**Three-axis inertial test table**

**Who needs it**
- Calibration laboratories and makers of gyroscopes, inertial units and cameras. They turn an instrument through known angles and rates about azimuth, pitch and roll, with all three axes meeting in one point.
- Sold to order, 20 a year.

**Load and motion**
- Payload 70 kg, up to 500 mm across. Its centre of mass is up to 150 mm above the mounting face and 40 mm off the roll axis.
- Azimuth and roll turn without end; pitch goes 90° each way from level.
- Each axis: 20°/s, steady down to 0.005°/s, acceleration up to 100°/s², position held within 5 arcseconds.
- At least 16 instrument lines, 60 V and 2 A, stay connected while everything turns.
- A power failure must not let the payload fall. Each axis can be locked by hand for loading.

**Space**
- Mounting face no more than 1,100 mm above the floor, loaded by crane from above.
- Turning parts stay inside a circle of 1,400 mm.
- Mass at most 650 kg, without the cabinet.

**Must fit**
- Customers' fixtures: 50 mm centring spigot, M10 nuts for 12 mm T-slots to DIN 650, M10 screws at 100 mm pitch.
- Our separate control cabinet, which holds the drives: 220 V single phase, 2 kW.

**Environment**
- Indoors, 0 to 40 °C, IP20.

**Cost and making**
- Works cost at most €70,000, cabinet excluded.
- We are a small precision machine builder. Our lathe takes work up to 300 mm across, and any tooling has to pay for itself over 20 tables a year.

**Design reasoning**

**What the payload asks of the axes**

Gravity loads the pitch axis most. I expect the mounting face to end up 115 mm above the point where the axes meet, so 70 kg with its centre 150 mm higher pulls with 687 N × 0.265 m = 182 N m when pitched to 90°. The 40 mm offset adds 27 N m at right angles to that, and the same 27 N m turns the roll axis when it lies level. Azimuth carries weight but no weight turns it.

Accuracy sets the kind of drive. Five arcseconds at a radius of 100 mm is 2.4 µm, less than the backlash of any gearing I can afford. So frameless torque motors sit directly on the shafts, and each axis has an absolute encoder ring of 26 bits, a step of 0.02 arcsecond. Two opposed read heads on each ring average out its eccentricity.

**An open fork, not a closed ring**

A closed ring round the payload would be stiffer than an open yoke. But a 500 mm instrument about 300 mm tall reaches √(250² + 415²) = 484 mm from the centre, so the ring would have to pass outside that, over the mounting face, where the crane comes down. I take a U-shaped yoke on a low base, with a shallow cradle between its arms and the platter on the cradle.

The platter is 700 mm across, which leaves room for clamps round a 500 mm instrument. One side is cut to a datum flat 300 mm from the centre. Its edge sweeps a radius of 368 mm about the pitch axis, and the lowest balance weights sweep 376. The beam's top lies 404 mm below that axis, which leaves about 28 mm. The arms are 756 mm apart.

The yoke is a hollow box with 15 mm walls. Milled from solid it would start as 1,070 × 256 × 691 mm, or 511 kg of aluminium, which the cost aim rules out. A cored sand casting needs only a pattern and core boxes. In iron, the box section of about 11,300 mm² over 1,600 mm weighs 130 kg against 48 kg in aluminium. With the heads in iron as well, the table would pass 650 kg. So yoke and cradle are A356, to be heat-treated, which the model doesn't state yet. The base doesn't move, so it is grey iron, with four ribs between hub and walls.

The platter is 7075 plate, 45 mm thick and about 45 kg. The same plate in steel is 80 kg heavier and adds 73 N m of top-heaviness. Eight T-slots end inside the rim, and nuts go in through round windows.

**Balancing instead of bigger pitch motors**

I hang a steel plate under the roll unit, with eight seats for three screw-on weights each. The 24 weights are 95 mm wide and weigh 2.03 kg each. They sit on average 274 mm below the axis and give 131 N m. With the cradle's own bottom-heaviness I estimate 156 N m in all. That leaves 26 N m of the 182, or 38 with the offset. Weights 70 mm wide would give only 71 N m and leave 90, twice what the yoke bears within 5 arcseconds.

One motor of 210 × 60 mm gives 58 N m, which leaves little for a load that is only roughly balanced. Any single motor would also drive the cradle from one end and twist it. I put one in each head: 116 N m rated, 340 peak. For acceleration I take 300 kg at a generous 0.3 m, 27 kg m², which needs 47 N m more. That makes 85, still within the rating.

Azimuth: 440 kg, all taken at 0.4 m, is 70 kg m² and needs 123 N m at 100°/s². The motor gives 105 rated and 300 peak. Roll: 155 kg at 0.25 m needs 17 N m plus the 27 of offset, against 35 rated and a peak limited to 60.

**One spindle, used twice**

Azimuth and roll could each have a spindle of its own size. At 20 tables a year I would rather make 40 of one. Both use the same sleeve, clamp ring, spacers, rotor hub, encoder and slip ring. The shafts differ only in their tapped holes, and the two motors share laminations, with stacks of 55 and 20 mm.

The bearings are 150 × 210 × 28 mm angular contact pairs, back to back. Their static rating of 112 kN is far above the 4.3 kN that azimuth carries. The bore sets their size: the shaft keeps a 100 mm hole, through which a slip ring with a 98 mm flange goes in and comes out from above.

The pitch trunnions run in 80 × 125 × 22 mm pairs. The right pair is fixed between ground shims, and the left one has 2 mm each side to float. If yoke and cradle differ by 10 K, 756 mm of aluminium grows by 0.17 mm, and a second fixed pair would take that as load. The pitch sleeve's flange is 168 mm and the stator's bore 170, so sleeve and bearings can be drawn out past the bonded stator.

Shafts and trunnions are 42CrMo4, turned and ground. Sleeves and hubs are C45. These all stay under 300 mm and go on the lathe; the 352 mm drum that houses the roll motor is cast and bored on the mill. Sheet covers and small plates are laser-cut, since that needs no dies.

**When the power goes**

A spring-applied brake of 220 N m in the left head holds pitch, even if the operator has fitted only two weights and about 150 N m remains, or has left all 24 on an empty table, where 156 N m pulls. A permanent-magnet brake of 60 N m holds roll. Azimuth has none: its drive stops it, or its shorted windings do.

Pitch limit switches trip 2 to 3° past the range. At 95.4° a hardened pin on the cradle meets a polyurethane buffer on the arm. Each axis also has a hand latch whose bolt enters its bush or socket by 7 mm. The hole there is about 0.5 mm wider than the bolt, so the latch parks the axis and is no angular reference. A switch behind each bolt opens the drives' enable loop.

**Leads through three axes**

The azimuth slip ring ends at keyed connectors under the beam's cover. From there the cables run inside the beam and arms and through the hollow trunnions, roll power on the left and signals on the right. Pitch only twists them a quarter turn each way, so torsion cable does there and no third slip ring is needed. The roll slip ring feeds a socket sunk near the platter's rim, outside a 500 mm instrument.

**Putting it together**

The spindles are built on the bench and lowered into base and cradle. The rotor goes in from below before the stator, whose seat then guides it over the magnets. The yoke is bolted down through the beam's opening with twelve M12 screws. The cradle is lowered between the arms and the trunnions pass in through the heads, followed by sleeves, bearings and motors. The platter goes on last. The yoke's pad and the roll sleeve's seat are scraped until the axes are square within 5 arcseconds.

**Check against the brief**

- Payload of 70 kg at 150 mm: met with all weights fitted, 38 N m against 116 in pitch and 27 against 35 in roll. With two weights the motors can't hold it continuously, so the operator must balance first.
- Instrument of 500 mm: met with the fence taken off; the platter is 650 mm at its narrowest.
- Travel: met, endless on two axes and 90° each way in pitch.
- Axes in one point: drawn so. The roll sleeve has about 0.15 mm of play in the cradle, so how far the axes miss each other must be measured at assembly.
- Speed of 20°/s: the motors are rated for it; to be tested. Acceleration: met, in pitch with 85 N m of the 116 rated. Azimuth needs 123 of its peak of 300 and roll 44 of 60, both above their ratings, but only for the 0.2 s that it takes to reach 20°/s.
- 0.005°/s: to be tested.
- 5 arcseconds: to be tested. I estimate that the yoke's sag stays inside 5 arcseconds only up to about 43 N m of unbalance; above that it must be calibrated out. With all weights fitted, the brief's tallest load leaves √(26² + 27.5²) = 38 N m. The sag then takes 4.4 of the 5 arcseconds, so the test must be made with that load. Encoder and drive errors have the other 0.6 and must be added up before release; if they come to more, this sag must be calibrated out too. Some weights must come off when the table is empty, since all 24 would then pull with 156 N m against the motors' 116.
- Instrument lines: met in number, 19, shared with a second socket on the yoke's arm; their heating with 2 A in every line is to be tested.
- Power failure: met. At worst, with no weights fitted, √(157² + 27²) = 159 N m pulls on the pitch brake's 220, and 27 on the roll brake's 60. Hand locks: met, with a latch on each axis.
- Face height: met, 997 mm of 1,100 when level. Turning circle: met, 1,248 mm of 1,400 over the left cap.
- Mass: estimated at 552 kg with two weights, or about 596 with all 24 fitted. That is only 8% under 650, so it isn't shown until the first castings are weighed.
- Fixtures: met, with a 50 H8 bore, 12 mm slots and a row of five M10 holes at 100 mm pitch beside the flat.
- 2 kW, IP20 and 0 to 40 °C: to be tested.
- Cost: not costed. The shared spindle, common laminations, sand castings and laser-cut plates serve it. Before release, bought parts, castings, machining and assembly must be priced against the €70,000, and it must be worked out whether the patterns and core boxes pay for themselves over 20 tables a year.

The open yoke costs stiffness. I estimate the first mode at 14 to 15 Hz loaded and with all weights fitted, low for such a table, and the drives must be tuned for it. If they then can't hold position or the slowest rate, the yoke needs thicker walls. The stators are bonded, so a burnt one is a workshop repair. The levelling wedges stand under the base's anchor holes, so bolting the table down means moving them.

design.py (build123d, millimetres) builds the pieces and their assembly, and ends with product, the parts list, where each made piece names the folder of its shop programs. Its other words: bodies: what moves as one, the first standing still; joins: how the copies of a body hold; joints: a tree, each at 0 in the pose drawn; followers: pushed along until they touch; cables: drawn only; order: each copy with the way it comes from, and how far; show: about six seconds of the product at work; beside: lies by the product; yearly: how many are made in a year; spec: the ratings, loads, sizes and flows of such a product; drives: what moves each axis; tools: tool points with their payload; tolerances: datums, sizes and fits that matter, by piece. Part 1 of 4:

FILE: design.py
"""Three-axis inertial test table for 70 kg: azimuth, pitch and roll, each on a direct drive."""

import math
from functools import cache
from typing import NamedTuple

from build123d import *


# ---------------------------------------------------------------- pose
TILT = 10
ROLL = -9
PITCH_RANGE = 90  # each way from level

# ---------------------------------------------------------------- standards
THREAD_PITCH = {3: 0.5, 4: 0.7, 5: 0.8, 6: 1, 8: 1.25, 10: 1.5, 12: 1.75, 16: 2}
CLEARANCE = {3: 3.4, 4: 4.5, 5: 5.5, 6: 6.6, 8: 9, 10: 11, 12: 13.5}
COUNTERBORE = {3: 6.5, 4: 8, 5: 10, 6: 11, 8: 15, 10: 18, 12: 20}
CAP_HEAD = {3: (5.5, 2.5), 4: (7, 3), 5: (8.5, 4), 6: (10, 5), 8: (13, 6), 10: (16, 8), 12: (18, 10)}  # ISO 4762: head, key
BUTTON_HEAD = {4: (7.6, 2.2), 5: (9.5, 2.75), 6: (10.5, 3.3)}  # ISO 7380: across, high
SUNK_HEAD = 2.24  # ISO 10642, times the thread
DRAFT = 1
EDGE, CAST_EDGE = 0.5, 1  # chamfers of the cut edges that a hand meets, the second where a cut face meets a cast skin
SLIP = 0.06  # play of a pilot, off the shaft
WIDE_SLIP = 0.15  # the same, in a casting's large bores
CLOSE_SLIP = 0.03  # the same, in the line-bored seats of the pitch axis
BOND, STATOR_BOND = 0.06, 0.15  # play of a bonded rotor and stator
ON_FACE = (Align.CENTER, Align.CENTER, Align.MIN)
IN_FACE = (Align.CENTER, Align.CENTER, Align.MAX)


class Holes(NamedTuple):
    """Equal holes in one face, whose z points out of the metal."""
    face: Plane
    spots: list
    d: float
    depth: float
    kind: str = "drilled"  # or tapped, reamed
    through: bool = True
    pitch: float = 0
    head: float = 0  # width of a counterbore or countersink
    sunk: float = 0  # depth of a counterbore
    lead: float = 0  # chamfer of a counterbore's mouth


def tapped(face, spots, m, depth, through=False, pitch=0, lead=0):
    return Holes(face, spots, m, depth, "tapped", through, pitch or THREAD_PITCH[m], m + 2 * lead if lead else 0)


def reamed(face, spots, d, depth):
    return Holes(face, spots, d, depth, "reamed", False)


def passing(face, spots, m, depth, sunk=0, lead=0):
    return Holes(face, spots, CLEARANCE[m], depth, head=COUNTERBORE[m] if sunk else 0, sunk=sunk, lead=lead)


def countersunk(face, spots, m, depth):
    return Holes(face, spots, CLEARANCE[m], depth, head=SUNK_HEAD * m)


def polar(r, angle):
    return r * math.cos(math.radians(angle)), r * math.sin(math.radians(angle))


def ring(count, circle, start=0):
    return [polar(circle / 2, start + k * 360 / count) for k in range(count)]


def grid(across, along, x=0, y=0):
    return [(x + i * across / 2, y + j * along / 2) for i, j in ((-1, -1), (1, -1), (1, 1), (-1, 1))]


def above(z):
    return Plane.XY.offset(z)


def below(z):
    return Plane((0, 0, z), (1, 0, 0), (0, 0, -1))


def flipped(spots):
    """The same places, seen from below."""
    return [(x, -y) for x, y in spots]


def lean(height):
    return height * math.tan(math.radians(DRAFT))


def pilot_depth(holes):
    """How deep the drill goes at full width: three pitches past a blind thread."""
    return holes.depth + (0 if holes.through else 3 * holes.pitch)


def pilot_width(holes):
    return round((holes.d - {"tapped": holes.pitch, "reamed": 0.2, "drilled": 0}[holes.kind]) * 20 + 0.01) / 20


def drill_point(d, angle=118):
    return d / 2 / math.tan(math.radians(angle / 2))


def drill(*patterns):
    """Cuts hole patterns in the part that is being built."""
    for holes in patterns:
        with Locations(holes.face), Locations(*holes.spots):
            Cylinder(holes.d / 2, holes.depth, align=IN_FACE, mode=Mode.SUBTRACT)
            if pilot_depth(holes) > holes.depth:
                Cylinder(pilot_width(holes) / 2, pilot_depth(holes), align=IN_FACE, mode=Mode.SUBTRACT)
            if not holes.through:
                with Locations((0, 0, -pilot_depth(holes))):
                    Cone(0, pilot_width(holes) / 2, drill_point(pilot_width(holes)), align=IN_FACE, mode=Mode.SUBTRACT)
            if holes.sunk:
                Cylinder(holes.head / 2, holes.sunk, align=IN_FACE, mode=Mode.SUBTRACT)
            elif holes.head:
                Cone(holes.d / 2, holes.head / 2, (holes.head - holes.d) / 2, align=IN_FACE, mode=Mode.SUBTRACT)
            if holes.lead:
                Cone(holes.head / 2, holes.head / 2 + holes.lead, holes.lead, align=IN_FACE, mode=Mode.SUBTRACT)


def bore(d, low, high, face=Plane.XY, lead=0):
    """Cuts a round seat between two levels of a face; lead chamfers its mouth at the second."""
    with Locations(face), Locations((0, 0, min(low, high))):
        Cylinder(d / 2, abs(high - low), align=ON_FACE, mode=Mode.SUBTRACT)
    if lead:
        with Locations(face), Locations(Location((0, 0, high), (0 if high > low else 180, 0, 0))):
            Cone(d / 2, d / 2 + lead, lead, align=IN_FACE, mode=Mode.SUBTRACT)


def end_face(piece, side, axis=Axis.Z):
    """A piece's outermost face along an axis: side is 1 or -1."""
    return piece.faces().sort_by(axis)[-1 if side > 0 else 0]


def corners(profile):
    """The points (radius, z) of a turned profile, whose rows are (diameter, z) or (diameter, z, chamfer)."""
    plain, points = [Vector(row[0] / 2, row[1]) for row in profile], []
    for k, row in enumerate(profile):
        near = (plain[k - 1], plain[(k + 1) % len(plain)])
        points += [plain[k] + (p - plain[k]).normalized() * row[2] for p in near] if len(row) > 2 else [plain[k]]
    return [(p.X, p.Y) for p in points]


def section_of(profile):
    with BuildSketch(Plane.XZ) as half:
        with BuildLine():
            Polyline(*corners(profile), close=True)
        make_face()
    return half.sketch


def turned(profile, *patterns):
    with BuildPart() as piece:
        revolve(section_of(profile), axis=Axis.Z)
        drill(*patterns)
    return piece.part


def sleeve(inside, outside, low, high, edge=0.5):
    return [(inside, low, edge), (outside, low, edge), (outside, high, edge), (inside, high, edge)]


def rounded(plane, rows):
    """A flat outline from rows of (x, y, corner radius)."""
    with BuildSketch(plane) as shape:
        with BuildLine():
            Polyline(*[row[:2] for row in rows], close=True)
        make_face()
        for x, y, radius in rows:
            if radius:
                fillet(shape.vertices().sort_by_distance((x, y, 0))[0], radius)
    return shape.sketch


def both_sides(rows):
    return rows + [(-x, y, radius) for x, y, radius in reversed(rows)]


# ---------------------------------------------------------------- sockets, switches, board
class Shell(NamedTuple):
    """A size of square-flange circular connector; its contacts stand on circles, counted from the middle outward."""
    size: int
    thread: int
    insert: int
    flange: int
    pitch: int
    contacts: tuple
    pins: bool = False  # the fixed half has the pins, so that a loose cable's live contacts are shrouded


# Each of the panel's four cables has a shell of its own size, and fits no other socket
FEEDBACK = Shell(32, 34, 28, 44, 35, (1, 7, 14, 20))
AZIMUTH_POWER = Shell(20, 22, 16, 32, 24, (1, 8), pins=True)
PITCH_POWER = Shell(24, 26, 20, 36, 27, (1, 6, 12), pins=True)
PAYLOAD = Shell(28, 30, 24, 40, 31, (1, 6, 12))
PANEL_SHELLS = (FEEDBACK, AZIMUTH_POWER, PITCH_POWER, PAYLOAD)
SOCKET_FLANGE_T, SOCKET_NOSE, SOCKET_PLAY = 3, 14, 0.5
SOCKET_TAIL, PIN_D, PIN_L = 16, 1.5, 8
PLUG_L = 70
HEADER_W, HEADER_L, HEADER_H, HEADER_DEEP, HEADER_FOOT, HEADER_FOOT_T = 26, 16, 14, 10, 9, 3  # the fixed half of the inner leads' plugs; its mouth is at x = 0
HEADER_SCREWS = [(-HEADER_L - HEADER_FOOT / 2, y) for y in (-9, 9)]
LEAD_PLUG_L, POWER_KEY, SIGNAL_KEY = 16, -6, 6
POST_D, POST_L = 8, 20  # spacer M4 x 20
SWITCH_M, SWITCH_L = 8, 30  # proximity switch M8 x 1
BOARD_L, BOARD_W, BOARD_T, BOARD_STAND = 100, 64, 1.6, 10
BOARD_SCREWS = grid(BOARD_L - 10, BOARD_W - 10)
BOARD_INPUTS = [(x, -20) for x in (-27, -9, 9, 27)]  # plugs of the four switches
BOARD_FEED = (-24.5, 21)  # supply, enable loop and the two limits
BOARD_LOOP, FEED_LOOP_Z = 80, (95, 123)  # its leads lie in loops, so that the beam's cover lifts far enough for a hand to reach the plugs
SHEET = 3
EARTH_WASHER_T, BASE_EARTH, YOKE_EARTH, DRUM_EARTH, PLATTER_EARTH = 0.6, (-154, 15), (0, 85), (154, 0), (36, 0)  # earth screws on toothed washers DIN 6798

# ---------------------------------------------------------------- latch, one for each axis; z along its bolt
LATCH_L, LATCH_W, LATCH_FLANGE, LATCH_CORNER, LATCH_BODY_W, LATCH_DEEP = 78, 52, 5, 8, 32, 27
BOLT_D, BOLT_PLAY, BOLT_OUT, BOLT_TAIL, BOLT_TIP = 16, 0.06, 17, 7, 98
BOLT_THROW, BOLT_SWING = 9, 90  # a helix of 30 degrees at the body's front; bolt and slot are greased
HANDLE_Z, HANDLE_D, HANDLE_L, HANDLE_SEAT, KNOB_D = 35, 6, 50, 7, 12
SHORT_HANDLE_L = 32  # on the base, clear of the feet
SLOT_WALL = [(-5, -7.7, 2.5), (3.5, -1.2, 25), (14.5, 2.5, 2.5), (14.5, 7.7, 2.5)]  # x, z, radius: one wall and one end of the slot, which follow the handle on its helix
DETENT_Z, DETENT_DEEP, LATCH_SWITCH_Z = 62, 0.7, 9
PLUNGER_M, PLUNGER_L, PLUNGER_BALL, PLUNGER_GAP = 8, 16, 4.5, 0.3
LATCH_SCREWS = grid(41, 54, y=LATCH_L / 2)
BUSH_D, BUSH_L, BUSH_PRESS = 24, 20, 0.04

# ---------------------------------------------------------------- spindle of azimuth and roll; z = 0 on the shaft's face
SHAFT_BORE, SHAFT_PILOT, SHAFT_PILOT_H, SHAFT_HEAD, SHAFT_SHOULDER, SHAFT_TAIL, SHAFT_END = 100, 120, 8, 196, 174, 140, -192
BEARING_D, BEARING_OD, BEARING_B, SPACER_L = 150, 210, 28, 20  # angular contact bearing 71930
BEARING_TOP = -46
SPACER_TOP = BEARING_TOP - BEARING_B
BEARING_LOW = SPACER_TOP - SPACER_L - BEARING_B
NUT_OD, NUT_H, NUT_PITCH = 180, 24, 2  # lock nut KML 30, M150 x 2
SLEEVE_OD, SLEEVE_FLANGE, SLEEVE_TOP, SLEEVE_SEAT, SLEEVE_END, SLEEVE_LIP = 240, 286, -42, -58, -130, 194
SLEEVE_RECESS, SLEEVE_GRIP = 292, 30
CLAMP_OD, CLAMP_TOP, CLAMP_GAP = 246, -32, 1
MOTOR_OD, MOTOR_GAP_D, ROTOR_BORE, MOTOR_LOW, MOTOR_COIL, MOTOR_RIM = 290, 240, 210, -199, 12, 283
STATOR_SEAT = MOTOR_OD + STATOR_BOND
AZIMUTH_STACK, ROLL_STACK = 55, 20
AIR_GAP, MAGNET_OVER = 0.8, 2
HUB_WEB, HUB_SKIRT = -207, -224
HUB_TOP = MOTOR_LOW + AZIMUTH_STACK + MAGNET_OVER
SCALE_OD, SCALE_BORE, SCALE_H = 200, 170, 10  # encoder ring
READER_L, READER_W, READER_H, READER_GAP, READER_SCREWS = 36, 18, 16, 0.8, 26
PLATE_TOP, PLATE_T, PLATE_OD, PLATE_HOLE, PLATE_NOTCH = -214, 6, 319, 204, (122, 48)
PLATE_LOW = PLATE_TOP - PLATE_T
SLIP_D, SLIP_FLANGE, SLIP_FLANGE_T, SLIP_TOP, SLIP_STEM, SLIP_END = 80, 98, 5, -97, 34, -239  # the slip ring goes in and comes out from above, through the shaft
STEM_PIN_D, STEM_PIN_L, STEM_PIN_PLAY = 6, 14, 0.5  # its stem's two drive pins stand loose in the torque arm or the brake's carrier
STAY_T, STAY_W, STAY_R, STAY_RISE, STAY_END, STAY_LOW, STAY_ANGLE = 1.5, 38, 1.5, 112, 140, -245.5, 30  # torque arm
ROLL_BRAKE_D, ROLL_BRAKE_BORE, ARMATURE_T, ARMATURE_SUNK, ROLL_BRAKE_GAP = 150, 62, 14, 8.5, 0.3
CARRIER_TOP, CARRIER_T, CARRIER_POST_D, CARRIER_SLOT, CARRIER_WAY = -247, 6, 12, (36, 12), (-62, 20)
CARRIER_LOW = CARRIER_TOP - CARRIER_T
DOWEL_D, DOWEL_L, PLATE_DOWEL_D, PLATE_DOWEL_L = 8, 24, 5, 16
SHAFT_DOWEL = [(85, 0)]
YOKE_BOLTS = ring(12, 170, 15)
PLATTER_BOLTS = ring(8, 140)
SLEEVE_BOLTS = ring(8, 264, 22.5)
CLAMP_BOLTS = ring(8, 226)
HUB_BOLTS = ring(8, 120, 22.5)
HUB_DOWEL = [(60, 0)]
HUB_JACKS = ring(2, 120, 90)  # with guide studs in two bolt holes, screws here draw the rotor out of its stator
SCALE_BOLTS = ring(6, 184)
SLIP_BOLTS = ring(4, 91)
PLATE_BOLTS = ring(4, 306, 45)
PLATE_DOWELS = ring(2, 306, 90)
CARRIER_BOLTS = ring(4, 306, 55)
MAGNET_BOLTS = ring(4, 110, 45)
READER_ANGLES = (90, 270)  # each head is set to its gap with its maker's shim
READER_HEADER = Plane((*polar(128, 125), 0), (*polar(1, 215), 0), (0, 0, -1))  # under the sensor plate
STAY_BOLTS = [(132, y) for y in (-8, 8)]
STEM_PINS = [(0, y) for y in (-12, 12)]

# ---------------------------------------------------------------- base; z = 0 on its underside
WEDGE_L, WEDGE_W, WEDGE_H = 150, 70, 65
WEDGES = [(-277, -275, 225), (316, -261, 135), (245, 245, 45), (-245, 245, 135)]  # x, y, heading of the screw
BASE_W, BASE_H, BASE_FLANGE, BASE_CORNER_R, BASE_CUT = 653, 226, 25, 25, 357  # BASE_CUT: from the axis to a cut corner
BASE_WALL, BASE_DECK, BASE_RIB, BASE_HUB, BASE_MOUTH = 16, 20, 14, 336, 500
HAND_HOLE, HAND_HOLES = 70, ring(4, 424)
ANCHOR_D, ANCHORS = 22, grid(566, 566)
LIFT_M, LIFT_Z = 16, 113
TOP_COVER_D, TOP_COVER_T = 540, 8
TOP_COVER_BOLTS = ring(8, 522)
BOTTOM_COVER_D, BOTTOM_COVER_BOLTS = 540, ring(8, 520, 22.5)
SPINDLE_Z = 254  # the azimuth shaft's face
PANEL_X, PANEL_Z, PANEL_W, PANEL_H, PANEL_T = -321.5, 90, 150, 112, 4
PANEL_WINDOW, PANEL_SEAT = (116, 90), PANEL_W + 6
PANEL_SOCKETS = grid(70, 48)
PANEL_BOLTS = grid(134, 92)
PANEL_FACE = Plane((PANEL_X, 0, PANEL_Z), (0, -1, 0), (-1, 0, 0))
BASE_LATCH_FACE = Plane((PANEL_X, 0, BASE_H - LATCH_L), (0, -1, 0), (-1, 0, 0))
INDEX_X, INDEX_L, INDEX_W, INDEX_H = 296, 48, 25, 24
INDEX_BOLTS = [(-16, 0), (16, 0)]

# ---------------------------------------------------------------- yoke; z = 0 on its pad
AXIS_Z, ARM_IN, ARM_OUT, HEAD_R, HEAD_OUT = 563, 378, 522, 128, 535
BEAM_LOW, BEAM_TOP, YOKE_EDGE_R, YOKE_PAD = 2, 159, 8, 480
YOKE_OUTSIDE = [(394, BEAM_LOW, 90), (ARM_OUT, 262, 70)]  # x, z, radius of the corners
YOKE_INSIDE = [(ARM_IN, 290, 50), (298, BEAM_TOP, 45)]
YOKE_WALL, YOKE_BOSS, YOKE_BOSS_H, BULKHEAD_X, BULKHEAD_HOLE = 15, 208, 46, 220, (150, 80)
BARREL_R, ARM_ROOM_TOP, LEAD_WINDOW = 120, AXIS_Z - 80, 50
BEAM_HOLE, BEAM_COVER_D, BEAM_SEAT = 200, 228, BEAM_TOP - 4.5
BEAM_COVER_BOLTS = ring(6, 214)
ARM_COVER_D, ARM_HOLE, ARM_COVER_X, ARM_COVER_Z, SEAM = 86, 64, 451, 412, 0.5
ARM_COVER_BOLTS = ring(4, 76)
ARM_COVER_FACES = [Plane((x, SHEET - HEAD_R, ARM_COVER_Z), (1, 0, 0), (0, -1, 0)) for x in (-ARM_COVER_X, ARM_COVER_X)]
BUFFER_L, BUFFER_W, BUFFER_H, BUFFER_DROP = 56, 25, 35, 106
BUFFER_DOWEL, BUFFER_BOLT = [(0, -14)], [(0, 14)]
BUFFER_DOWEL_L, BUFFER_DOWEL_SUNK, BUFFER_PRESS, BUFFER_BOSS = 60, 26, 0.03, (28, 44)  # a hardened pin, pressed in a boss of the arm, takes the dog's blow
BUFFER_PIN_D, BUFFER_PIN_L, BUFFER_HEAD, BUFFER_SUNK = 12, 40, 18, 8  # a shoulder screw ISO 7379 holds the buffer; its thread runs through to the motor's room, and is gauged from there
BUFFER_FACE = Plane((ARM_IN, 0, AXIS_Z - BUFFER_DROP), (0, -1, 0), (-1, 0, 0))
LOCK_Y, LOCK_DROP, LOCK_SETBACK = HEAD_R + BOLT_OUT, 105, 6  # the pitch latch, behind the left arm
YOKE_LATCH_FACE = Plane((-ARM_IN - LOCK_SETBACK - LATCH_L, HEAD_R, AXIS_Z - LOCK_DROP), (0, 0, 1), (0, 1, 0))
YOKE_BUSH, YOKE_BUSH_DEEP, FLAG_SEAT = (PANEL_X - BOLT_OUT, 0), 14, 4
FLAG_HEAD_H, INDEX_GAP = 6, 0.5  # the flag's head is hollow in its middle, so the index switch is set close to it
INDEX_SWITCH_Z = SPINDLE_Z + FLAG_SEAT - FLAG_HEAD_H - INDEX_GAP  # its face, above the base's underside
LOW_BOSS_D, LOW_BOSS_TOP, LOW_BOSSES = 44, 22, [YOKE_BUSH, (INDEX_X, 0)]  # behind bush and flag; low enough for the beam's floor to feed them
WASHER_BORE, WASHER_D, WASHER_T = 13, 24, 2.5  # ISO 7089 M12
JUNCTION_D, JUNCTION_BORE, JUNCTION_GAP, JUNCTION_Z = 198, 110, 40, YOKE_BOSS_H + POST_L  # under the beam's cover, the slip ring's leads meet the harness
JUNCTION_BOLTS = grid(*polar(170, 60))
JUNCTION_X, POWER_PLACES, SIGNAL_PLACES = 80, [(1, -15), (-1, 15), (-1, 45), (-1, -15)], [(1, 45), (1, -45), (1, 15), (-1, -45)]  # side and y of the headers

# ---------------------------------------------------------------- cradle; its origin is where the axes meet
CRADLE_END, CRADLE_LOW, CRADLE_TOP, EAR_TOP, EAR_X = 312, -85, 44, 62, 240
CRADLE_CORNER, CRADLE_APEX = (317.5, 147, 35), (267, 300)  # x, y, radius; y, radius
CRADLE_WALL, CRADLE_END_WALL, CRADLE_HUB, DRUM_BOSS, DRUM_BOSS_TOP = 12, 26, 320, 364, -60
CRADLE_RIB, CRADLE_RIB_L, CRADLE_RIB_Y = 10, 184, 80
CRADLE_LATCH_Y, CRADLE_LATCH_LOW = -242, CRADLE_TOP - LATCH_L - 4
CRADLE_LATCH_FACE = Plane((0, CRADLE_LATCH_Y, CRADLE_TOP - LATCH_L), (1, 0, 0), (0, -1, 0))
CRADLE_SCREWS = [(x, -235) for x in (9, 39)]  # under the front edge
DOG_D, DOG_L, DOG_SUNK, DOG_BOSS, DOG_PRESS = 20, 100, 38, 48, 0.04  # a hardened pin, chilled and pressed in a boss of the cradle's end
DOGS = [polar(122, a) for a in (16, 164)]  # they meet the buffer 95.4 degrees from level
LOCK_PLATE_T, LOCK_PLATE_W, LOCK_SOCKET_D, LOCK_SOCKET_L = 8, 190, 30, 42
LOCK_PLATE_BOLTS = [(-82, 30), (82, 30), (-75, -60), (75, -60)]
DRUM_D, DRUM_LOW, DRUM_PILOT, DRUM_PILOT_H = 352, -205, 348, 3
DRUM_ROOM, DRUM_BOLTS, DRUM_WAY, DRUM_WAYS = 321, ring(8, 308, 22.5), 11, [polar(154, a) for a in (-6, 6, 174)]
BALLAST_D, BALLAST_T, BALLAST_BOLTS = 346, 15, ring(8, 333, 22.5)
WEIGHT_D, WEIGHT_H, STUD_L, STUD_OUT = 95, 36, 30, 14  # each weight's stud screws into the plate or into the next weight
WEIGHT_SEATS = ring(8, 272)  # three weights on each seat give 131 N m; with them the motors hold 70 kg whose centre is up to 275 above the table
WEIGHTS = WEIGHT_SEATS[::4]
WEIGHT_STACKS = [(-695, 420, 4), (-645, 565, 2), (-535, 665, 3), (-475, 520, 2), (-940, 565, 5), (-880, 450, 2), (-1010, 355, 4)]  # the rest of the set stands on the floor: x, y, how many

# ---------------------------------------------------------------- platter; z = 0 on its underside
PLATTER_Z, PLATTER_D, PLATTER_T, PLATTER_FLAT = 70, 700, 45, 300
CENTRE_BORE, CENTRE_FLOOR = 50, 32
OUTLET_ANGLE, OUTLET_R, SOCKET_POCKET, SOCKET_SEAT = 112.5, 295, 62, 27  # the payload's socket is sunk near the rim, behind the fence
GROOVE_W, GROOVE_DEEP, GROOVE_START, GROOVE_COVER_W, GROOVE_COVER_ENDS = 14, 20, 29, 44, (100, 320)  # its lead's way in the underside
GROOVE_COVER_BOLTS, GROOVE_COVER_PLAY = grid(135, 30, 192.5), 0.3  # the cover lies flush in a recess, and so passes 3 above the trunnions' flanges
TRIM_R, TRIM_X, TRIM_T, TRIM_ANGLE = 233, 120, 15, 7
TRIM_BOLTS = [(150, -120), (205, 0), (150, 120)]
T_THROAT, T_WIDTH, T_ROOF, T_DEEP, T_WINDOW = 12, 19, 12, 20, 26  # T-slot 12 to DIN 650, for M10 nuts
T_START = 112
T_SLOTS = [(angle, 330 if angle else 222) for angle in range(0, 360, 45)]  # heading, outer end
PLATTER_TAPS = [(250, y) for y in range(-200, 201, 100)] + [(x, side * y) for x, y in ((-310, 50), (-290, 130), (-250, 200)) for side in (-1, 1)]
PLATTER_BUSH, PLATTER_BUSH_DEEP = (0, CRADLE_LATCH_Y - BOLT_OUT), 16
FENCE_X, FENCE_L, FENCE_W, FENCE_H, FENCE_CORNER = -150, 460, 45, 20, 8
FENCE_BOLTS = [(0, FENCE_X), (0, -FENCE_X)]  # over the diagonal slots

# ---------------------------------------------------------------- pitch unit; z = 0 on the cradle's end, outward; y up
TRUNNION_D, TRUNNION_FLANGE, TRUNNION_FLANGE_T = 95, 134, 26
TRUNNION_BORE, TRUNNION_PILOT, TRUNNION_PILOT_H, TRUNNION_TAIL, TRUNNION_END = 40, 70, 6, 74, 182
TRUNNION_BOLTS = ring(10, 114)
TRUNNION_DOWEL = [(0, -57)]
P_BEARING_D, P_BEARING_OD, P_BEARING_B, P_BEARING_IN, SHIM_T = 80, 125, 22, 74, 2  # angular contact bearing 7016
P_BEARING_OUT = P_BEARING_IN + 2 * P_BEARING_B
P_NUT_OD, P_NUT_H = 105, 18  # lock nut KMK 16, M80 x 2
P_NOSE, P_SLEEVE_OD = ARM_IN - CRADLE_END, 140
P_SLEEVE_FLANGE, P_SLEEVE_SEAT, P_SLEEVE_TOP, P_CLAMP_OD, P_CLAMP_TOP, P_RACE = 168, 108, 122, 145, 130, 112  # sleeve and screws come out through the bonded stator
P_MOTOR_OD, P_MOTOR_GAP_D, P_ROTOR_BORE, P_MOTOR_IN, P_STACK, P_COIL, P_MOTOR_RIM = 210, 170, 146, 144, 60, 10, 201
P_STATOR_SEAT, P_MOTOR_OUT = P_MOTOR_OD + STATOR_BOND, P_MOTOR_IN + P_STACK
P_HUB_FACE = P_MOTOR_OUT + MAGNET_OVER
HEAD_FACE = HEAD_OUT - CRADLE_END
SHIELD_D, SHIELD_SEAT, SHIELD_WEB, SHIELD_FACE, SHIELD_BORE = 238, 213, 217, 229, 118
CABLE_WAY, SHIELD_WINDOW, CABLE_WAY_END = 40, (86, 115), 186  # under the stator
P_SCALE_OD, P_SCALE_BORE, P_SCALE_SEAT = 115, 85, 231  # encoder ring
BRAKE_OD, BRAKE_L, BRAKE_SUNK, BRAKE_BORE, BRAKE_SEAT, BRAKE_HUB_L, STUB_BORE = 190, 56, 8, 35, 224, 42, 18
KEY_W, KEY_H, KEY_L, KEY_DEEP = 10, 8, 40, 5  # DIN 6885
CLIP_GROOVE, CLIP_T = 33, 1.5  # DIN 471
STUB_END = BRAKE_SEAT + BRAKE_HUB_L + 5
LEFT_CAP_D, LEFT_CAP_L, RIGHT_CAP_D, RIGHT_CAP_L, CAP_END, CAP_BORE = 250, 77, 234, 43, 5, 210
P_SLEEVE_BOLTS = ring(8, 157, 22.5)
P_SLEEVE_JACKS = ring(2, 157)  # screws here draw the sleeve off with its bearings
P_CLAMP_BOLTS = ring(6, 135, 30)
P_HUB_BOLTS = ring(6, 57)
P_HUB_DOWEL = [(0, 28.5)]
P_HUB_JACKS = ring(2, 57, 30)
SHIELD_BOLTS = ring(6, 223)
CAP_BOLTS = ring(4, 223, 45)
P_SCALE_BOLTS = ring(6, 100)
P_READER_ANGLES = (135, 315)
LIMIT_PAST = 7  # the flag's edge trips a switch 2 to 3 degrees past the range, and the drives stop the cradle before the buffer
LIMIT_FLAG, LIMITS = [(0, 66)], [polar(67, 90 + side * (PITCH_RANGE + LIMIT_PAST)) for side in (-1, 1)]
BRAKE_BOLTS = ring(3, 170, 90)
BRAKE_RELEASES = ring(2, 120)  # with the cap off, two screws here open the brake by hand
GRIP_L, GRIP_LANES = 14, {3: -9, 4: -3, 6: 4, 2.5: 10}  # the clamp that holds the cables in the cradle's end: each one's diameter and place
CABLE_STAY_W, CABLE_STAY_WAIST, CABLE_STAY_T, CABLE_STAY_ENDS, TIE_Y, TIE_W, TIE_T = 30, 24, 4, (-76, -28), -38, 3.6, 1.2  # in the right cap, a tie holds them on a stay
CABLE_STAY_BOLTS = [(x, -68) for x in (-8, 8)]
P_CLIP_D, P_CLIP_W, P_CLIP_T, P_CLIP_SCREW, P_CLIP_Y = 6, 10, 1.2, 11, -42  # in the left cap, a clip holds the roll cable on the brake


def ends(z):
    """The right and the left pitch unit's frame, for an axis at height z."""
    return [Plane((side * CRADLE_END, 0, z), (0, side, 0), (side, 0, 0)) for side in (1, -1)]


def reader_bolts(scale_od, angles):
    r = scale_od / 2 + READER_GAP + READER_W / 2 + 1
    return [tuple(Vector(r, side * READER_SCREWS / 2).rotate(Axis.Z, angle))[:2] for angle in angles for side in (-1, 1)]


def socket_bolts(shell, x=0, y=0):
    return grid(shell.pitch, shell.pitch, x, y)


def swung(face, angle):
    """A face, turned about the piece's z."""
    return Plane(Rot(0, 0, angle) * face.location)


def latch_holes(face, wall):
    return [tapped(face, LATCH_SCREWS, 4, 8), tapped(face, [(0, LATCH_SWITCH_Z)], SWITCH_M, wall, True, 1), Holes(face, [(0, DETENT_Z)], PLUNGER_M + 1, wall, through=False)]


# ================================================================ base
CAST_STOCK = 3
RUN_OUT = 63  # the cutter that mills a seat on a casting's side from above
BASE_SEAT = SPINDLE_Z + SLEEVE_SEAT
BASE_HUB_LOW = SPINDLE_Z + PLATE_TOP
BASE_STATOR = SPINDLE_Z + MOTOR_LOW + AZIMUTH_STACK
BASE_COIL_TOP = BASE_STATOR + MOTOR_COIL + 4
LIFT_FACES = [Plane((*polar(BASE_CUT - lean(LIFT_Z - BASE_FLANGE) + 0.2, a), LIFT_Z), (0, 0, 1), (*polar(1, a), 0)) for a in range(45, 360, 90)]
BASE_LIFT_HOLES = [tapped(face, [(0, 0)], LIFT_M, 28, lead=CAST_EDGE) for face in LIFT_FACES]
BASE_HOLES = [
    *[Holes(face, ANCHORS, ANCHOR_D, depth, head=ANCHOR_D + 2 * CAST_EDGE) for face, depth in ((above(BASE_FLANGE), BASE_FLANGE), (below(0), CAST_EDGE))],
    tapped(below(0), BOTTOM_COVER_BOLTS, 5, 10),
    tapped(below(BASE_HUB_LOW), PLATE_BOLTS, 6, 13),
    reamed(below(BASE_HUB_LOW), PLATE_DOWELS, PLATE_DOWEL_D, PLATE_DOWEL_L - PLATE_T + 1),
    tapped(below(BASE_HUB_LOW), flipped([BASE_EARTH]), 5, 13),
    tapped(above(BASE_SEAT), SLEEVE_BOLTS, 8, 17),
    tapped(above(BASE_H), TOP_COVER_BOLTS, 5, 10),
    tapped(above(BASE_H), [(INDEX_X + x, y) for x, y in INDEX_BOLTS], 5, 10),
    Holes(above(BASE_H), [(INDEX_X, 0)], 9, BASE_DECK + 4),
    tapped(PANEL_FACE, PANEL_BOLTS, 5, 9),
    *latch_holes(BASE_LATCH_FACE, BASE_WALL),
]


def base_skin(stock=0):
    """The outside as cast: a square block whose corners are cut back above the flange."""
    with BuildPart() as skin:
        with BuildSketch(above(-stock)):
            RectangleRounded(BASE_W + 2 * lean(stock), BASE_W + 2 * lean(stock), BASE_CORNER_R + lean(stock))
        extrude(amount=BASE_H + 2 * stock, taper=DRAFT)
        rise = BASE_H
        for angle in range(45, 360, 90):
            plane = Plane((0, 0, BASE_FLANGE), (*polar(1, angle), 0), (*polar(1, angle - 90), 0))
            corner = rounded(plane, [(BASE_CUT, 0, 5), (BASE_W, 0, 0), (BASE_W, rise, 0), (BASE_CUT - lean(rise), rise, 0)])
            extrude(corner, amount=BASE_W / 2, both=True, mode=Mode.SUBTRACT)
    return skin.part


def base_room():
    """The cored inside: a room round the hub, parted by four ribs."""
    deck, hub, low = BASE_H - BASE_DECK, BASE_HUB / 2, BASE_HUB_LOW - CAST_STOCK
    coil, seat, recess = MOTOR_RIM / 2 - CAST_STOCK, SLEEVE_OD / 2 - CAST_STOCK, SLEEVE_RECESS / 2 - CAST_STOCK
    inside = BASE_W - 2 * (BASE_WALL + lean(BASE_H))
    with BuildPart() as room:
        with BuildSketch(above(BASE_FLANGE)) as bays:
            Rectangle(inside, inside)
            Rectangle(2 * (BASE_CUT - BASE_WALL - 3), 2 * (BASE_CUT - BASE_WALL - 3), rotation=45, mode=Mode.INTERSECT)
            Circle(hub, mode=Mode.SUBTRACT)
            for angle in (45, -45):
                Rectangle(2 * BASE_W, BASE_RIB, rotation=angle, mode=Mode.SUBTRACT)
            fillet(bays.vertices(), 10)
        extrude(amount=deck - BASE_FLANGE)
        fillet(room.edges().filter_by(Plane.XY), 6)
        mouth = [(0, -CAST_STOCK, 0), (BASE_MOUTH / 2, -CAST_STOCK, 0), (BASE_MOUTH / 2, low + 15, 6), (hub, low + 15, 6), (hub, low, 0), (0, low, 0)]
        revolve(rounded(Plane.XZ, mouth), axis=Axis.Z)
        with BuildSketch(PANEL_FACE):
            RectangleRounded(*PANEL_WINDOW, 8)
        extrude(amount=BASE_WALL + 4, both=True)
        with Locations(*LIFT_FACES):
            Cylinder(20, 46, align=IN_FACE, mode=Mode.SUBTRACT)  # bosses for the lifting eyes
        grip = BASE_SEAT - SLEEVE_GRIP
        revolve(rounded(Plane.XZ, [(0, 0, 0), (coil, 0, 0), (coil, grip, 8), (seat, grip, 0), (seat, BASE_SEAT + CAST_STOCK, 0), (recess, BASE_SEAT + CAST_STOCK, 4), (recess, BASE_H + CAST_STOCK, 0), (0, BASE_H + CAST_STOCK, 0)]), axis=Axis.Z)
        with Locations(above(deck - 10)), Locations(*HAND_HOLES):
            Cylinder(HAND_HOLE / 2, BASE_DECK + 10 + CAST_STOCK, align=ON_FACE)
    return room.part


def make_base():
    with BuildPart() as base:
        add(base_skin())
        add(base_room(), mode=Mode.SUBTRACT)
        bore(SLEEVE_RECESS, BASE_SEAT, BASE_H)
        bore(SLEEVE_OD, BASE_SEAT - SLEEVE_GRIP - 1, BASE_SEAT, lead=1)
        bore(BASE_HUB + 2, 0, BASE_HUB_LOW)
        bore(STATOR_SEAT, BASE_STATOR, BASE_HUB_LOW, lead=1)
        bore(MOTOR_RIM, BASE_STATOR, BASE_COIL_TOP)
        with BuildSketch(), Locations((PANEL_X - RUN_OUT / 2, 0)):  # the seat of panel and latch
            SlotCenterToCenter(PANEL_SEAT, RUN_OUT, rotation=90)
        extrude(amount=BASE_H, mode=Mode.SUBTRACT)
        chamfer([edge for side in (-1, 1) for edge in end_face(base, side).outer_wire().edges()], CAST_EDGE)
        drill(*BASE_HOLES, *BASE_LIFT_HOLES)
    return base.part


TOP_COVER_HOLES = [countersunk(above(TOP_COVER_T), TOP_COVER_BOLTS, 5, TOP_COVER_T)]
BOTTOM_COVER_HOLES = [passing(below(0), BOTTOM_COVER_BOLTS, 5, SHEET)]
PANEL_HOLES = [passing(above(PANEL_T), PANEL_BOLTS, 5, PANEL_T), tapped(above(PANEL_T), [(0, 0)], 5, PANEL_T, True),
               *[tapped(above(PANEL_T), socket_bolts(shell, *place), 3, PANEL_T, True) for shell, place in zip(PANEL_SHELLS, PANEL_SOCKETS)]]
INDEX_HOLES = [passing(above(INDEX_H), INDEX_BOLTS, 5, INDEX_H, 7), tapped(above(INDEX_H), [(0, 0)], SWITCH_M, INDEX_H, True, 1)]


def disc(d, thickness, hole, patterns, open_side=0):
    """open_side: 1 or -1, the face whose rim is chamfered."""
    with BuildPart() as plate:
        with BuildSketch():
            Circle(d / 2)
            if hole:
                Circle(hole / 2, mode=Mode.SUBTRACT)
        extrude(amount=thickness)
        if open_side:
            chamfer(end_face(plate, open_side).outer_wire().edges(), EDGE)
        drill(*patterns)
    return plate.part


def make_top_cover():
    return disc(TOP_COVER_D, TOP_COVER_T, SHAFT_HEAD + 4, TOP_COVER_HOLES, 1)


def make_bottom_cover():
    return disc(BOTTOM_COVER_D, SHEET, 0, BOTTOM_COVER_HOLES, -1)


def make_connector_panel():
    with BuildPart() as panel:
        with BuildSketch():
            RectangleRounded(PANEL_W, PANEL_H, 6)
            for shell, place in zip(PANEL_SHELLS, PANEL_SOCKETS):
                with Locations(place):
                    Circle((shell.size + SOCKET_PLAY) / 2, mode=Mode.SUBTRACT)
        extrude(amount=PANEL_T)
        drill(*PANEL_HOLES)
    return panel.part


def block(length, width, height, corner, patterns):
    with BuildPart() as piece:
        with BuildSketch():
            RectangleRounded(length, width, corner)
        extrude(amount=height)
        drill(*patterns)
    return piece.part


def make_index_block():
    return block(INDEX_L, INDEX_W, INDEX_H, 3, INDEX_HOLES)


# ================================================================ yoke
HEADS = ends(AXIS_Z)
BUFFER_BED = 0.2
BUFFER_PIN_SUNK = BUFFER_PIN_L - BUFFER_H + BUFFER_SUNK + BUFFER_BED
YOKE_BOLT_HOLES = passing(above(YOKE_BOSS_H), YOKE_BOLTS, 12, YOKE_BOSS_H)
YOKE_HOLES = [
    YOKE_BOLT_HOLES,
    tapped(above(YOKE_BOSS_H), [YOKE_EARTH], 5, 13),
    tapped(above(YOKE_BOSS_H), JUNCTION_BOLTS, 4, 10),
    reamed(BUFFER_FACE, BUFFER_DOWEL, BUFFER_PIN_D - BUFFER_PRESS, BUFFER_DOWEL_SUNK + 1),
    reamed(BUFFER_FACE, BUFFER_BOLT, BUFFER_PIN_D, BUFFER_PIN_SUNK),
    tapped(BUFFER_FACE.offset(-BUFFER_PIN_SUNK), BUFFER_BOLT, 10, P_SLEEVE_SEAT - P_NOSE - BUFFER_PIN_SUNK, True),
    reamed(below(0), SHAFT_DOWEL, DOWEL_D, 14),
    tapped(below(FLAG_SEAT), [(INDEX_X, 0)], 6, 10),
    tapped(above(BEAM_SEAT), BEAM_COVER_BOLTS, 4, YOKE_WALL, True),
    *[tapped(face, ARM_COVER_BOLTS, 3, 7) for face in ARM_COVER_FACES],
    *latch_holes(YOKE_LATCH_FACE, YOKE_WALL + 2),
    *[tapped(head.offset(P_SLEEVE_SEAT), P_SLEEVE_BOLTS, 6, 18) for head in HEADS],
    *[tapped(head.offset(SHIELD_SEAT), SHIELD_BOLTS, 5, 12) for head in HEADS],
]


def yoke_outline(top):
    (outer, _, _), (inner, _, _) = YOKE_OUTSIDE[-1], YOKE_INSIDE[0]
    right = [*YOKE_OUTSIDE, (outer, top, 0), (inner, top, 0), *YOKE_INSIDE]
    return rounded(Plane.XZ, both_sides(right))


def yoke_skin():
    """The outside as cast, parted at y = 0."""
    with BuildPart() as skin:
        extrude(yoke_outline(AXIS_Z + 2 * HEAD_R), amount=HEAD_R, taper=DRAFT)
        mirror(about=Plane.XZ)
        with BuildSketch(Plane.YZ):  # round heads
            with Locations((0, AXIS_Z)):
                Circle(HEAD_R)
                Rectangle(2 * HEAD_R, 2 * AXIS_Z, align=(Align.CENTER, Align.MAX))
        extrude(amount=2 * ARM_OUT, both=True, mode=Mode.INTERSECT)
        flanks = [edge for edge in skin.edges() if abs(edge.center().Y) > HEAD_R - 0.1 and abs(edge.center().Z - AXIS_Z) > 1]
        arches = [edge for edge in skin.edges() if edge.center().Z > AXIS_Z + 1 and edge.geom_type != GeomType.LINE]
        fillet(flanks + arches, YOKE_EDGE_R)
        for head in HEADS:
            with Locations(head.offset(HEAD_FACE)):
                Cylinder(HEAD_R, HEAD_OUT - ARM_OUT + 2 * YOKE_EDGE_R, align=IN_FACE)
        with BuildSketch():
            Circle(YOKE_PAD / 2)
            Rectangle(YOKE_PAD, 2 * HEAD_R - 4, mode=Mode.INTERSECT)
        extrude(amount=YOKE_WALL)
    return skin.part


def yoke_room():
    """The cored inside of beam, arms and heads."""
    wall, deep = YOKE_WALL, HEAD_R - YOKE_WALL
    with BuildPart() as room:
        with BuildSketch(Plane.XZ) as bays:
            add(Plane.XZ.to_local_coords(yoke_outline(ARM_ROOM_TOP + wall)))
            offset(amount=-wall)
            with Locations((-BULKHEAD_X, 0), (BULKHEAD_X, 0)):
                Rectangle(12, 2 * BEAM_TOP, mode=Mode.SUBTRACT)
            fillet(bays.vertices().filter_by(lambda corner: abs(corner.X) < BULKHEAD_X + 7 or corner.Y > ARM_ROOM_TOP - 0.1), 10)
        extrude(amount=deep, both=True)
        fillet(room.edges().filter_by(lambda edge: abs(edge.center().Y) > deep - 0.1), 8)
        with BuildSketch(Plane.YZ):
            with Locations((0, (BEAM_LOW + BEAM_TOP) / 2)):
                SlotOverall(*BULKHEAD_HOLE)
        extrude(amount=BULKHEAD_X + 10, both=True)
        Cylinder(YOKE_BOSS / 2, YOKE_BOSS_H + CAST_STOCK, align=ON_FACE, mode=Mode.SUBTRACT)
        with Locations(*LOW_BOSSES):
            Cylinder(LOW_BOSS_D / 2, LOW_BOSS_TOP, align=ON_FACE, mode=Mode.SUBTRACT)
        with Locations(BUFFER_FACE), Locations(*BUFFER_DOWEL):
            Cylinder(BUFFER_BOSS[0] / 2, BUFFER_BOSS[1], align=IN_FACE, mode=Mode.SUBTRACT)
        with Locations((0, 0, -CAST_STOCK)):
            Cylinder(SHAFT_PILOT / 2 - CAST_STOCK, BEAM_TOP / 2, align=ON_FACE)
        with Locations((0, 0, BEAM_TOP + 1)):
            Cylinder(BEAM_HOLE / 2 - CAST_STOCK, 2 * wall, align=IN_FACE)
        seat, rim = P_SLEEVE_SEAT + CAST_STOCK, P_MOTOR_RIM / 2 - CAST_STOCK
        for head in HEADS:
            with Locations(head):
                Cylinder(BARREL_R, HEAD_FACE, align=ON_FACE, mode=Mode.SUBTRACT)
            with Locations(head.offset(P_NOSE - 1)):
                Cylinder(P_SLEEVE_OD / 2 - CAST_STOCK, seat, align=ON_FACE)
            with Locations(head.offset(seat)):
                Cylinder(rim, HEAD_FACE + CAST_STOCK - seat, align=ON_FACE)
            with Locations(head.offset(seat + 5)), Locations((0, -BARREL_R)):
                Box(LEAD_WINDOW, LEAD_WINDOW + 10, ARM_OUT - wall - CRADLE_END - seat - 5, align=ON_FACE)
    return room.part


def make_yoke():
    with BuildPart() as yoke:
        add(yoke_skin())
        add(yoke_room(), mode=Mode.SUBTRACT)
        cut_faces = [end_face(yoke, -1), *[end_face(yoke, side, Axis.X) for side in (-1, 1)]]  # the pad and the two heads
        chamfer([edge for face in cut_faces for edge in face.outer_wire().edges()], CAST_EDGE)
        bore(SHAFT_PILOT, YOKE_BOSS_H + CAST_STOCK, 0, lead=1)
        bore(BEAM_HOLE, YOKE_BOSS_H, BEAM_TOP)
        bore(BEAM_COVER_D + 2 * SEAM, BEAM_SEAT, BEAM_TOP + 1)
        with Locations(*[Location((0, 0, BEAM_TOP), (side * DRAFT, 0, 0)) for side in (-1, 1)]):  # the chamfer of its mouth follows the beam's draft
            Cone(BEAM_COVER_D / 2 + SEAM - EDGE, BEAM_COVER_D / 2 + SEAM + 3 * EDGE, 4 * EDGE, mode=Mode.SUBTRACT)
        bore(BUSH_D, YOKE_BUSH_DEEP, 0, Plane((*YOKE_BUSH, 0)))
        bore(12, FLAG_SEAT, 0, Plane((INDEX_X, 0, 0)))
        for face in ARM_COVER_FACES:
            bore(ARM_COVER_D + 2 * SEAM, 0, SHEET, face, lead=EDGE)
            bore(ARM_HOLE, -YOKE_WALL, 0, face)
        for head in HEADS:
            bore(P_SLEEVE_OD, P_NOSE - 1, P_SLEEVE_SEAT, head, lead=1)
            bore(P_MOTOR_RIM, P_SLEEVE_SEAT, P_MOTOR_IN, head)
            bore(P_STATOR_SEAT, P_MOTOR_IN, SHIELD_SEAT, head, lead=1)
            bore(SHIELD_D + 0.4, SHIELD_SEAT, HEAD_FACE, head)
            with BuildSketch(head.offset(CABLE_WAY_END)):
                with Locations((0, -BARREL_R)):
                    RectangleRounded(CABLE_WAY, CABLE_WAY, 8, align=(Align.CENTER, Align.MIN))
            extrude(amount=HEAD_FACE - CABLE_WAY_END, mode=Mode.SUBTRACT)
        drill(*YOKE_HOLES)
    return yoke.part


BEAM_COVER_HOLES = [countersunk(above(SHEET), BEAM_COVER_BOLTS, 4, SHEET), Holes(above(SHEET), BOARD_SCREWS, 4.2, SHEET, "reamed")]
ARM_COVER_HOLES = [countersunk(above(SHEET), ARM_COVER_BOLTS, 3, SHEET)]
SOCKET_COVER_HOLES = [*ARM_COVER_HOLES, tapped(above(SHEET), socket_bolts(PAYLOAD), 3, SHEET, True)]
BUFFER_HOLES = [Holes(above(BUFFER_H), BUFFER_DOWEL, BUFFER_PIN_D + 0.1, BUFFER_H), Holes(above(BUFFER_H), BUFFER_BOLT, BUFFER_PIN_D + 0.1, BUFFER_H, head=BUFFER_HEAD + 1, sunk=BUFFER_SUNK)]
POWER_FACES, SIGNAL_FACES = ([Plane((side * JUNCTION_X, y, SHEET), (side, 0, 0), (0, 0, 1)) for side, y in places] for places in (POWER_PLACES, SIGNAL_PLACES))
JUNCTION_HOLES = [passing(above(SHEET), JUNCTION_BOLTS, 4, SHEET), *[tapped(face, HEADER_SCREWS, 3, SHEET, True) for face in POWER_FACES + SIGNAL_FACES]]


def make_beam_cover():
    return disc(BEAM_COVER_D, SHEET, 0, BEAM_COVER_HOLES)


def make_arm_cover():
    return disc(ARM_COVER_D, SHEET, 0, ARM_COVER_HOLES)


def make_socket_cover():
    return disc(ARM_COVER_D, SHEET, PAYLOAD.size + SOCKET_PLAY, SOCKET_COVER_HOLES)


def make_pitch_buffer():
    return block(BUFFER_W, BUFFER_L, BUFFER_H, 3, BUFFER_HOLES)


def make_junction_plate():
    with BuildPart() as plate:
        with BuildSketch() as outline:
            Circle(JUNCTION_D / 2)
            Circle(JUNCTION_BORE / 2, mode=Mode.SUBTRACT)
            Rectangle(JUNCTION_GAP, JUNCTION_D, align=(Align.CENTER, Align.MIN), mode=Mode.SUBTRACT)
            fillet(outline.vertices().filter_by(lambda corner: corner.Y > JUNCTION_GAP), 4)
        extrude(amount=SHEET)
        drill(*JUNCTION_HOLES)
    return plate.part


# ================================================================ cradle, drum and platter
CRADLE_ENDS = ends(0)
CRADLE_SEAT = PLATTER_Z + SLEEVE_SEAT
DRUM_TOP = CRADLE_LOW + DRUM_PILOT_H
DRUM_STEP = PLATTER_Z + PLATE_TOP
DRUM_STATOR = PLATTER_Z + MOTOR_LOW + ROLL_STACK
DOG_SEATS = [CRADLE_ENDS[0].shift_origin(CRADLE_ENDS[0].from_local_coords(spot)) for spot in DOGS]
CRADLE_SCREW_HOLES = tapped(below(CRADLE_LOW), flipped(CRADLE_SCREWS), 4, 10)
CRADLE_HOLES = [
    tapped(above(CRADLE_SEAT), SLEEVE_BOLTS, 8, 17),
    tapped(below(DRUM_TOP), DRUM_BOLTS, 6, 16),
    Holes(below(DRUM_TOP), flipped(DRUM_WAYS), DRUM_WAY, DRUM_BOSS_TOP - DRUM_TOP),
    CRADLE_SCREW_HOLES,
    *[tapped(end, TRUNNION_BOLTS, 8, 16) for end in CRADLE_ENDS],
    *[reamed(end, TRUNNION_DOWEL, DOWEL_D, 12) for end in CRADLE_ENDS],
    tapped(CRADLE_ENDS[1], LOCK_PLATE_BOLTS, 6, 14),
    *latch_holes(CRADLE_LATCH_FACE, CRADLE_WALL),
]


def cradle_plan(z):
    x, y, radius = CRADLE_CORNER
    apex, crown = CRADLE_APEX
    return rounded(above(z), [(x, -y, radius), (x, y, radius), (0, apex, crown), (-x, y, radius), (-x, -y, radius), (0, -apex, crown)])

def cradle_skin(stock=0):
    """The outside as cast: a rounded lozenge whose ends rise round the trunnions."""
    with BuildPart() as skin:
        extrude(cradle_plan(CRADLE_LOW - CAST_STOCK), amount=EAR_TOP - CRADLE_LOW + CAST_STOCK, taper=DRAFT)
        dip = both_sides([(EAR_X, CRADLE_TOP, 8), (EAR_X + 12, EAR_TOP + 1, 0)])
        extrude(rounded(Plane.XZ, dip), amount=CRADLE_END, both=True, mode=Mode.SUBTRACT)
        if stock < CAST_STOCK:
            split(bisect_by=above(CRADLE_LOW - stock), keep=Keep.TOP)
    return skin.part


def cradle_room():
    """The cored inside, with its hub, the drum's boss and four ribs."""
    low, top, grip = CRADLE_LOW + CRADLE_WALL, CRADLE_TOP - CRADLE_WALL, CRADLE_SEAT - SLEEVE_GRIP
    hub, boss = CRADLE_HUB / 2, DRUM_BOSS / 2
    with BuildPart() as room:
        with BuildSketch(above(low)) as bays:
            add(cradle_plan(0))
            offset(amount=-CRADLE_WALL - 2)
            Rectangle(2 * (CRADLE_END - CRADLE_END_WALL), 2 * CRADLE_END, mode=Mode.INTERSECT)
            with Locations(*grid(2 * CRADLE_END, 2 * CRADLE_RIB_Y)):
                SlotOverall(2 * CRADLE_RIB_L, CRADLE_RIB, mode=Mode.SUBTRACT)
            fillet(bays.vertices().filter_by(lambda corner: abs(corner.X) > CRADLE_END - CRADLE_END_WALL - 0.1), 8)
        extrude(amount=top - low)
        fillet(room.edges().filter_by(Plane.XY), 5)
        revolve(rounded(Plane.XZ, [(0, grip, 0), (hub, grip, 6), (hub, top, 6), (hub + 8, top, 0), (hub + 8, CRADLE_TOP, 0), (0, CRADLE_TOP, 0)]), axis=Axis.Z, mode=Mode.SUBTRACT)
        revolve(rounded(Plane.XZ, [(0, CRADLE_LOW, 0), (boss + 20, CRADLE_LOW, 0), (boss + 20, low, 0), (boss, DRUM_BOSS_TOP, 6), (0, DRUM_BOSS_TOP, 0)]), axis=Axis.Z, mode=Mode.SUBTRACT)
        with Locations(CRADLE_ENDS[0]), Locations(*DOGS):  # the dogs' bosses fill the corners behind the ribs
            Box(2 * (DOGS[0][0] - CRADLE_RIB_Y), 2 * DOG_D, DOG_BOSS, align=IN_FACE, mode=Mode.SUBTRACT)
        with Locations((0, 0, CRADLE_LOW - CAST_STOCK)):
            Cylinder(MOTOR_RIM / 2, DRUM_BOSS_TOP - CRADLE_LOW + 10, align=ON_FACE)
        with Locations((0, 0, CRADLE_TOP)):
            Cylinder(SLEEVE_OD / 2 - CAST_STOCK, CRADLE_TOP - grip + 5, align=IN_FACE)
    return room.part


def make_cradle():
    with BuildPart() as cradle:
        add(cradle_skin())
        add(cradle_room(), mode=Mode.SUBTRACT)
        Box(2 * CRADLE_END, 2 * CRADLE_END, 2 * CRADLE_END, mode=Mode.INTERSECT)
        over_trunnions = [end_face(cradle, side, Axis.X).edges().sort_by(Axis.Z)[-1] for side in (-1, 1)]
        chamfer([*end_face(cradle, -1).outer_wire().edges(), *over_trunnions], CAST_EDGE)
        bore(SLEEVE_RECESS, CRADLE_SEAT, CRADLE_TOP)
        bore(SLEEVE_OD, CRADLE_SEAT - SLEEVE_GRIP - 1, CRADLE_SEAT, lead=1)
        bore(DRUM_PILOT, DRUM_TOP, CRADLE_LOW)
        for end in CRADLE_ENDS:
            bore(TRUNNION_PILOT, -TRUNNION_PILOT_H - 1, 0, end, lead=1)
            bore(TRUNNION_BORE, -CRADLE_END_WALL - 1, 0, end)
        for seat in DOG_SEATS:
            bore(DOG_D - DOG_PRESS, -DOG_SUNK, 0, seat)
        with BuildSketch(above(CRADLE_LATCH_LOW)), Locations((0, CRADLE_LATCH_Y - RUN_OUT / 2)):  # the latch's seat
            SlotCenterToCenter(LATCH_W, RUN_OUT)
        extrude(amount=CRADLE_TOP - CRADLE_LATCH_LOW, mode=Mode.SUBTRACT)
        drill(*CRADLE_HOLES)
    return cradle.part


DRUM_BOLT_HOLES = passing(below(DRUM_STEP), DRUM_BOLTS, 6, DRUM_TOP - DRUM_STEP, 6.4)
DRUM_HOLES = [
    DRUM_BOLT_HOLES,
    Holes(below(DRUM_STEP), flipped(DRUM_WAYS), DRUM_WAY, DRUM_TOP - DRUM_STEP),
    tapped(below(DRUM_STEP), PLATE_BOLTS + flipped(CARRIER_BOLTS), 6, 13),
    reamed(below(DRUM_STEP), PLATE_DOWELS, PLATE_DOWEL_D, PLATE_DOWEL_L - PLATE_T + 1),
    tapped(below(DRUM_STEP), [DRUM_EARTH], 5, 13),
    tapped(below(DRUM_LOW), BALLAST_BOLTS, 6, 13),
]
BALLAST_HOLES = [passing(below(0), BALLAST_BOLTS, 6, BALLAST_T), tapped(below(0), WEIGHT_SEATS, 8, BALLAST_T, True)]
WEIGHT = [(0, 0), (WEIGHT_D, 0, 1), (WEIGHT_D, WEIGHT_H, 1), (0, WEIGHT_H)]
WEIGHT_HOLES = [tapped(above(WEIGHT_H), [(0, 0)], 8, WEIGHT_H, True)]


def drum_radius(z):
    """The drum's outside, which keeps its draft."""
    return DRUM_D / 2 - lean(DRUM_TOP - z)


def make_drum():
    pilot = DRUM_PILOT - WIDE_SLIP
    profile = [(DRUM_ROOM, DRUM_LOW), (2 * drum_radius(DRUM_LOW), DRUM_LOW), (2 * drum_radius(CRADLE_LOW - 0.5), CRADLE_LOW - 0.5), (pilot, CRADLE_LOW - 0.5), (pilot, DRUM_TOP, 0.5),
               (MOTOR_RIM, DRUM_TOP), (MOTOR_RIM, DRUM_STATOR), (STATOR_SEAT, DRUM_STATOR), (STATOR_SEAT, DRUM_STEP, 1), (DRUM_ROOM, DRUM_STEP)]
    return turned(profile, *DRUM_HOLES)


def make_ballast_plate():
    return disc(BALLAST_D, BALLAST_T, 0, BALLAST_HOLES, -1)


def make_balance_weight():
    return turned(WEIGHT, *WEIGHT_HOLES)


PLATTER_RECESS = SHAFT_PILOT_H + 1
OUTLET = swung(Plane((OUTLET_R, 0, SOCKET_SEAT)), OUTLET_ANGLE)
PLATTER_HEADER = swung(Plane((-8, 0, PLATTER_RECESS), (-1, 0, 0), (0, 0, -1)), OUTLET_ANGLE)
PLATTER_BOLT_HOLES = passing(above(PLATTER_T), PLATTER_BOLTS, 10, PLATTER_T, 11)
PLATTER_HOLES = [
    tapped(above(PLATTER_T), PLATTER_TAPS, 10, 20, lead=EDGE),
    reamed(below(0), SHAFT_DOWEL, DOWEL_D, 14),
    tapped(below(PLATTER_RECESS), [PLATTER_EARTH], 5, 13),
    tapped(OUTLET, socket_bolts(PAYLOAD), 3, 7),
    tapped(PLATTER_HEADER, HEADER_SCREWS, 3, 7),
    tapped(swung(below(SHEET), OUTLET_ANGLE), GROOVE_COVER_BOLTS, 4, 9),
    tapped(swung(below(0), TRIM_ANGLE), TRIM_BOLTS, 8, 13),
]
FENCE_HOLES = [passing(above(FENCE_H), FENCE_BOLTS, 10, FENCE_H, 11, lead=EDGE)]
GROOVE_COVER_HOLES = [countersunk(below(0), GROOVE_COVER_BOLTS, 4, SHEET)]
TRIM_HOLES = [countersunk(below(0), TRIM_BOLTS, 8, TRIM_T)]


def platter_outline():
    with BuildSketch() as outline:
        Circle(PLATTER_D / 2)
        with Locations((PLATTER_FLAT, 0)):
            Rectangle(PLATTER_D, PLATTER_D, align=(Align.MIN, Align.CENTER), mode=Mode.SUBTRACT)
    return outline.sketch


def groove_outline():
    with BuildSketch() as outline:
        SlotCenterPoint(polar((GROOVE_START + OUTLET_R) / 2, OUTLET_ANGLE), polar(OUTLET_R, OUTLET_ANGLE), GROOVE_W)
    return outline.sketch


def groove_cover_outline(play=0, angle=0):
    start, end = GROOVE_COVER_ENDS
    with BuildSketch() as outline, Locations(polar((start + end) / 2, angle)):
        RectangleRounded(end - start + 2 * play, GROOVE_COVER_W + 2 * play, 5 + play, rotation=angle)
    return outline.sketch


def make_platter():
    with BuildPart() as platter:
        extrude(platter_outline(), amount=PLATTER_T)
        chamfer(platter.edges().filter_by(Plane.XY), 1)
        for width, height in ((T_THROAT, T_DEEP), (T_WIDTH, T_DEEP - T_ROOF)):
            with BuildSketch(above(PLATTER_T - T_DEEP)):
                for angle, end in T_SLOTS:
                    SlotCenterPoint(polar((T_START + end) / 2, angle), polar(end, angle), width)
            extrude(amount=height, mode=Mode.SUBTRACT)
        with Locations(above(PLATTER_T)), PolarLocations(T_START, len(T_SLOTS)):  # the nuts go in here
            Cylinder(T_WINDOW / 2, T_DEEP, align=IN_FACE, mode=Mode.SUBTRACT)
        drill(PLATTER_BOLT_HOLES)
        chamfer([edge for mouth in end_face(platter, 1).inner_wires() for edge in mouth.edges()], EDGE)
        bore(CENTRE_BORE, CENTRE_FLOOR, PLATTER_T, lead=1)
        bore(SOCKET_POCKET, 0, PLATTER_T - SOCKET_SEAT, OUTLET, lead=1)
        bore(PAYLOAD.size + SOCKET_PLAY, -SOCKET_SEAT, 0, OUTLET)
        extrude(groove_outline(), amount=GROOVE_DEEP, mode=Mode.SUBTRACT)
        extrude(groove_cover_outline(GROOVE_COVER_PLAY, OUTLET_ANGLE), amount=SHEET, mode=Mode.SUBTRACT)
        bore(SHAFT_PILOT, PLATTER_RECESS, 0, lead=1)
        bore(BUSH_D, PLATTER_BUSH_DEEP, 0, Plane((*PLATTER_BUSH, 0)))
        drill(*PLATTER_HOLES)
    return platter.part
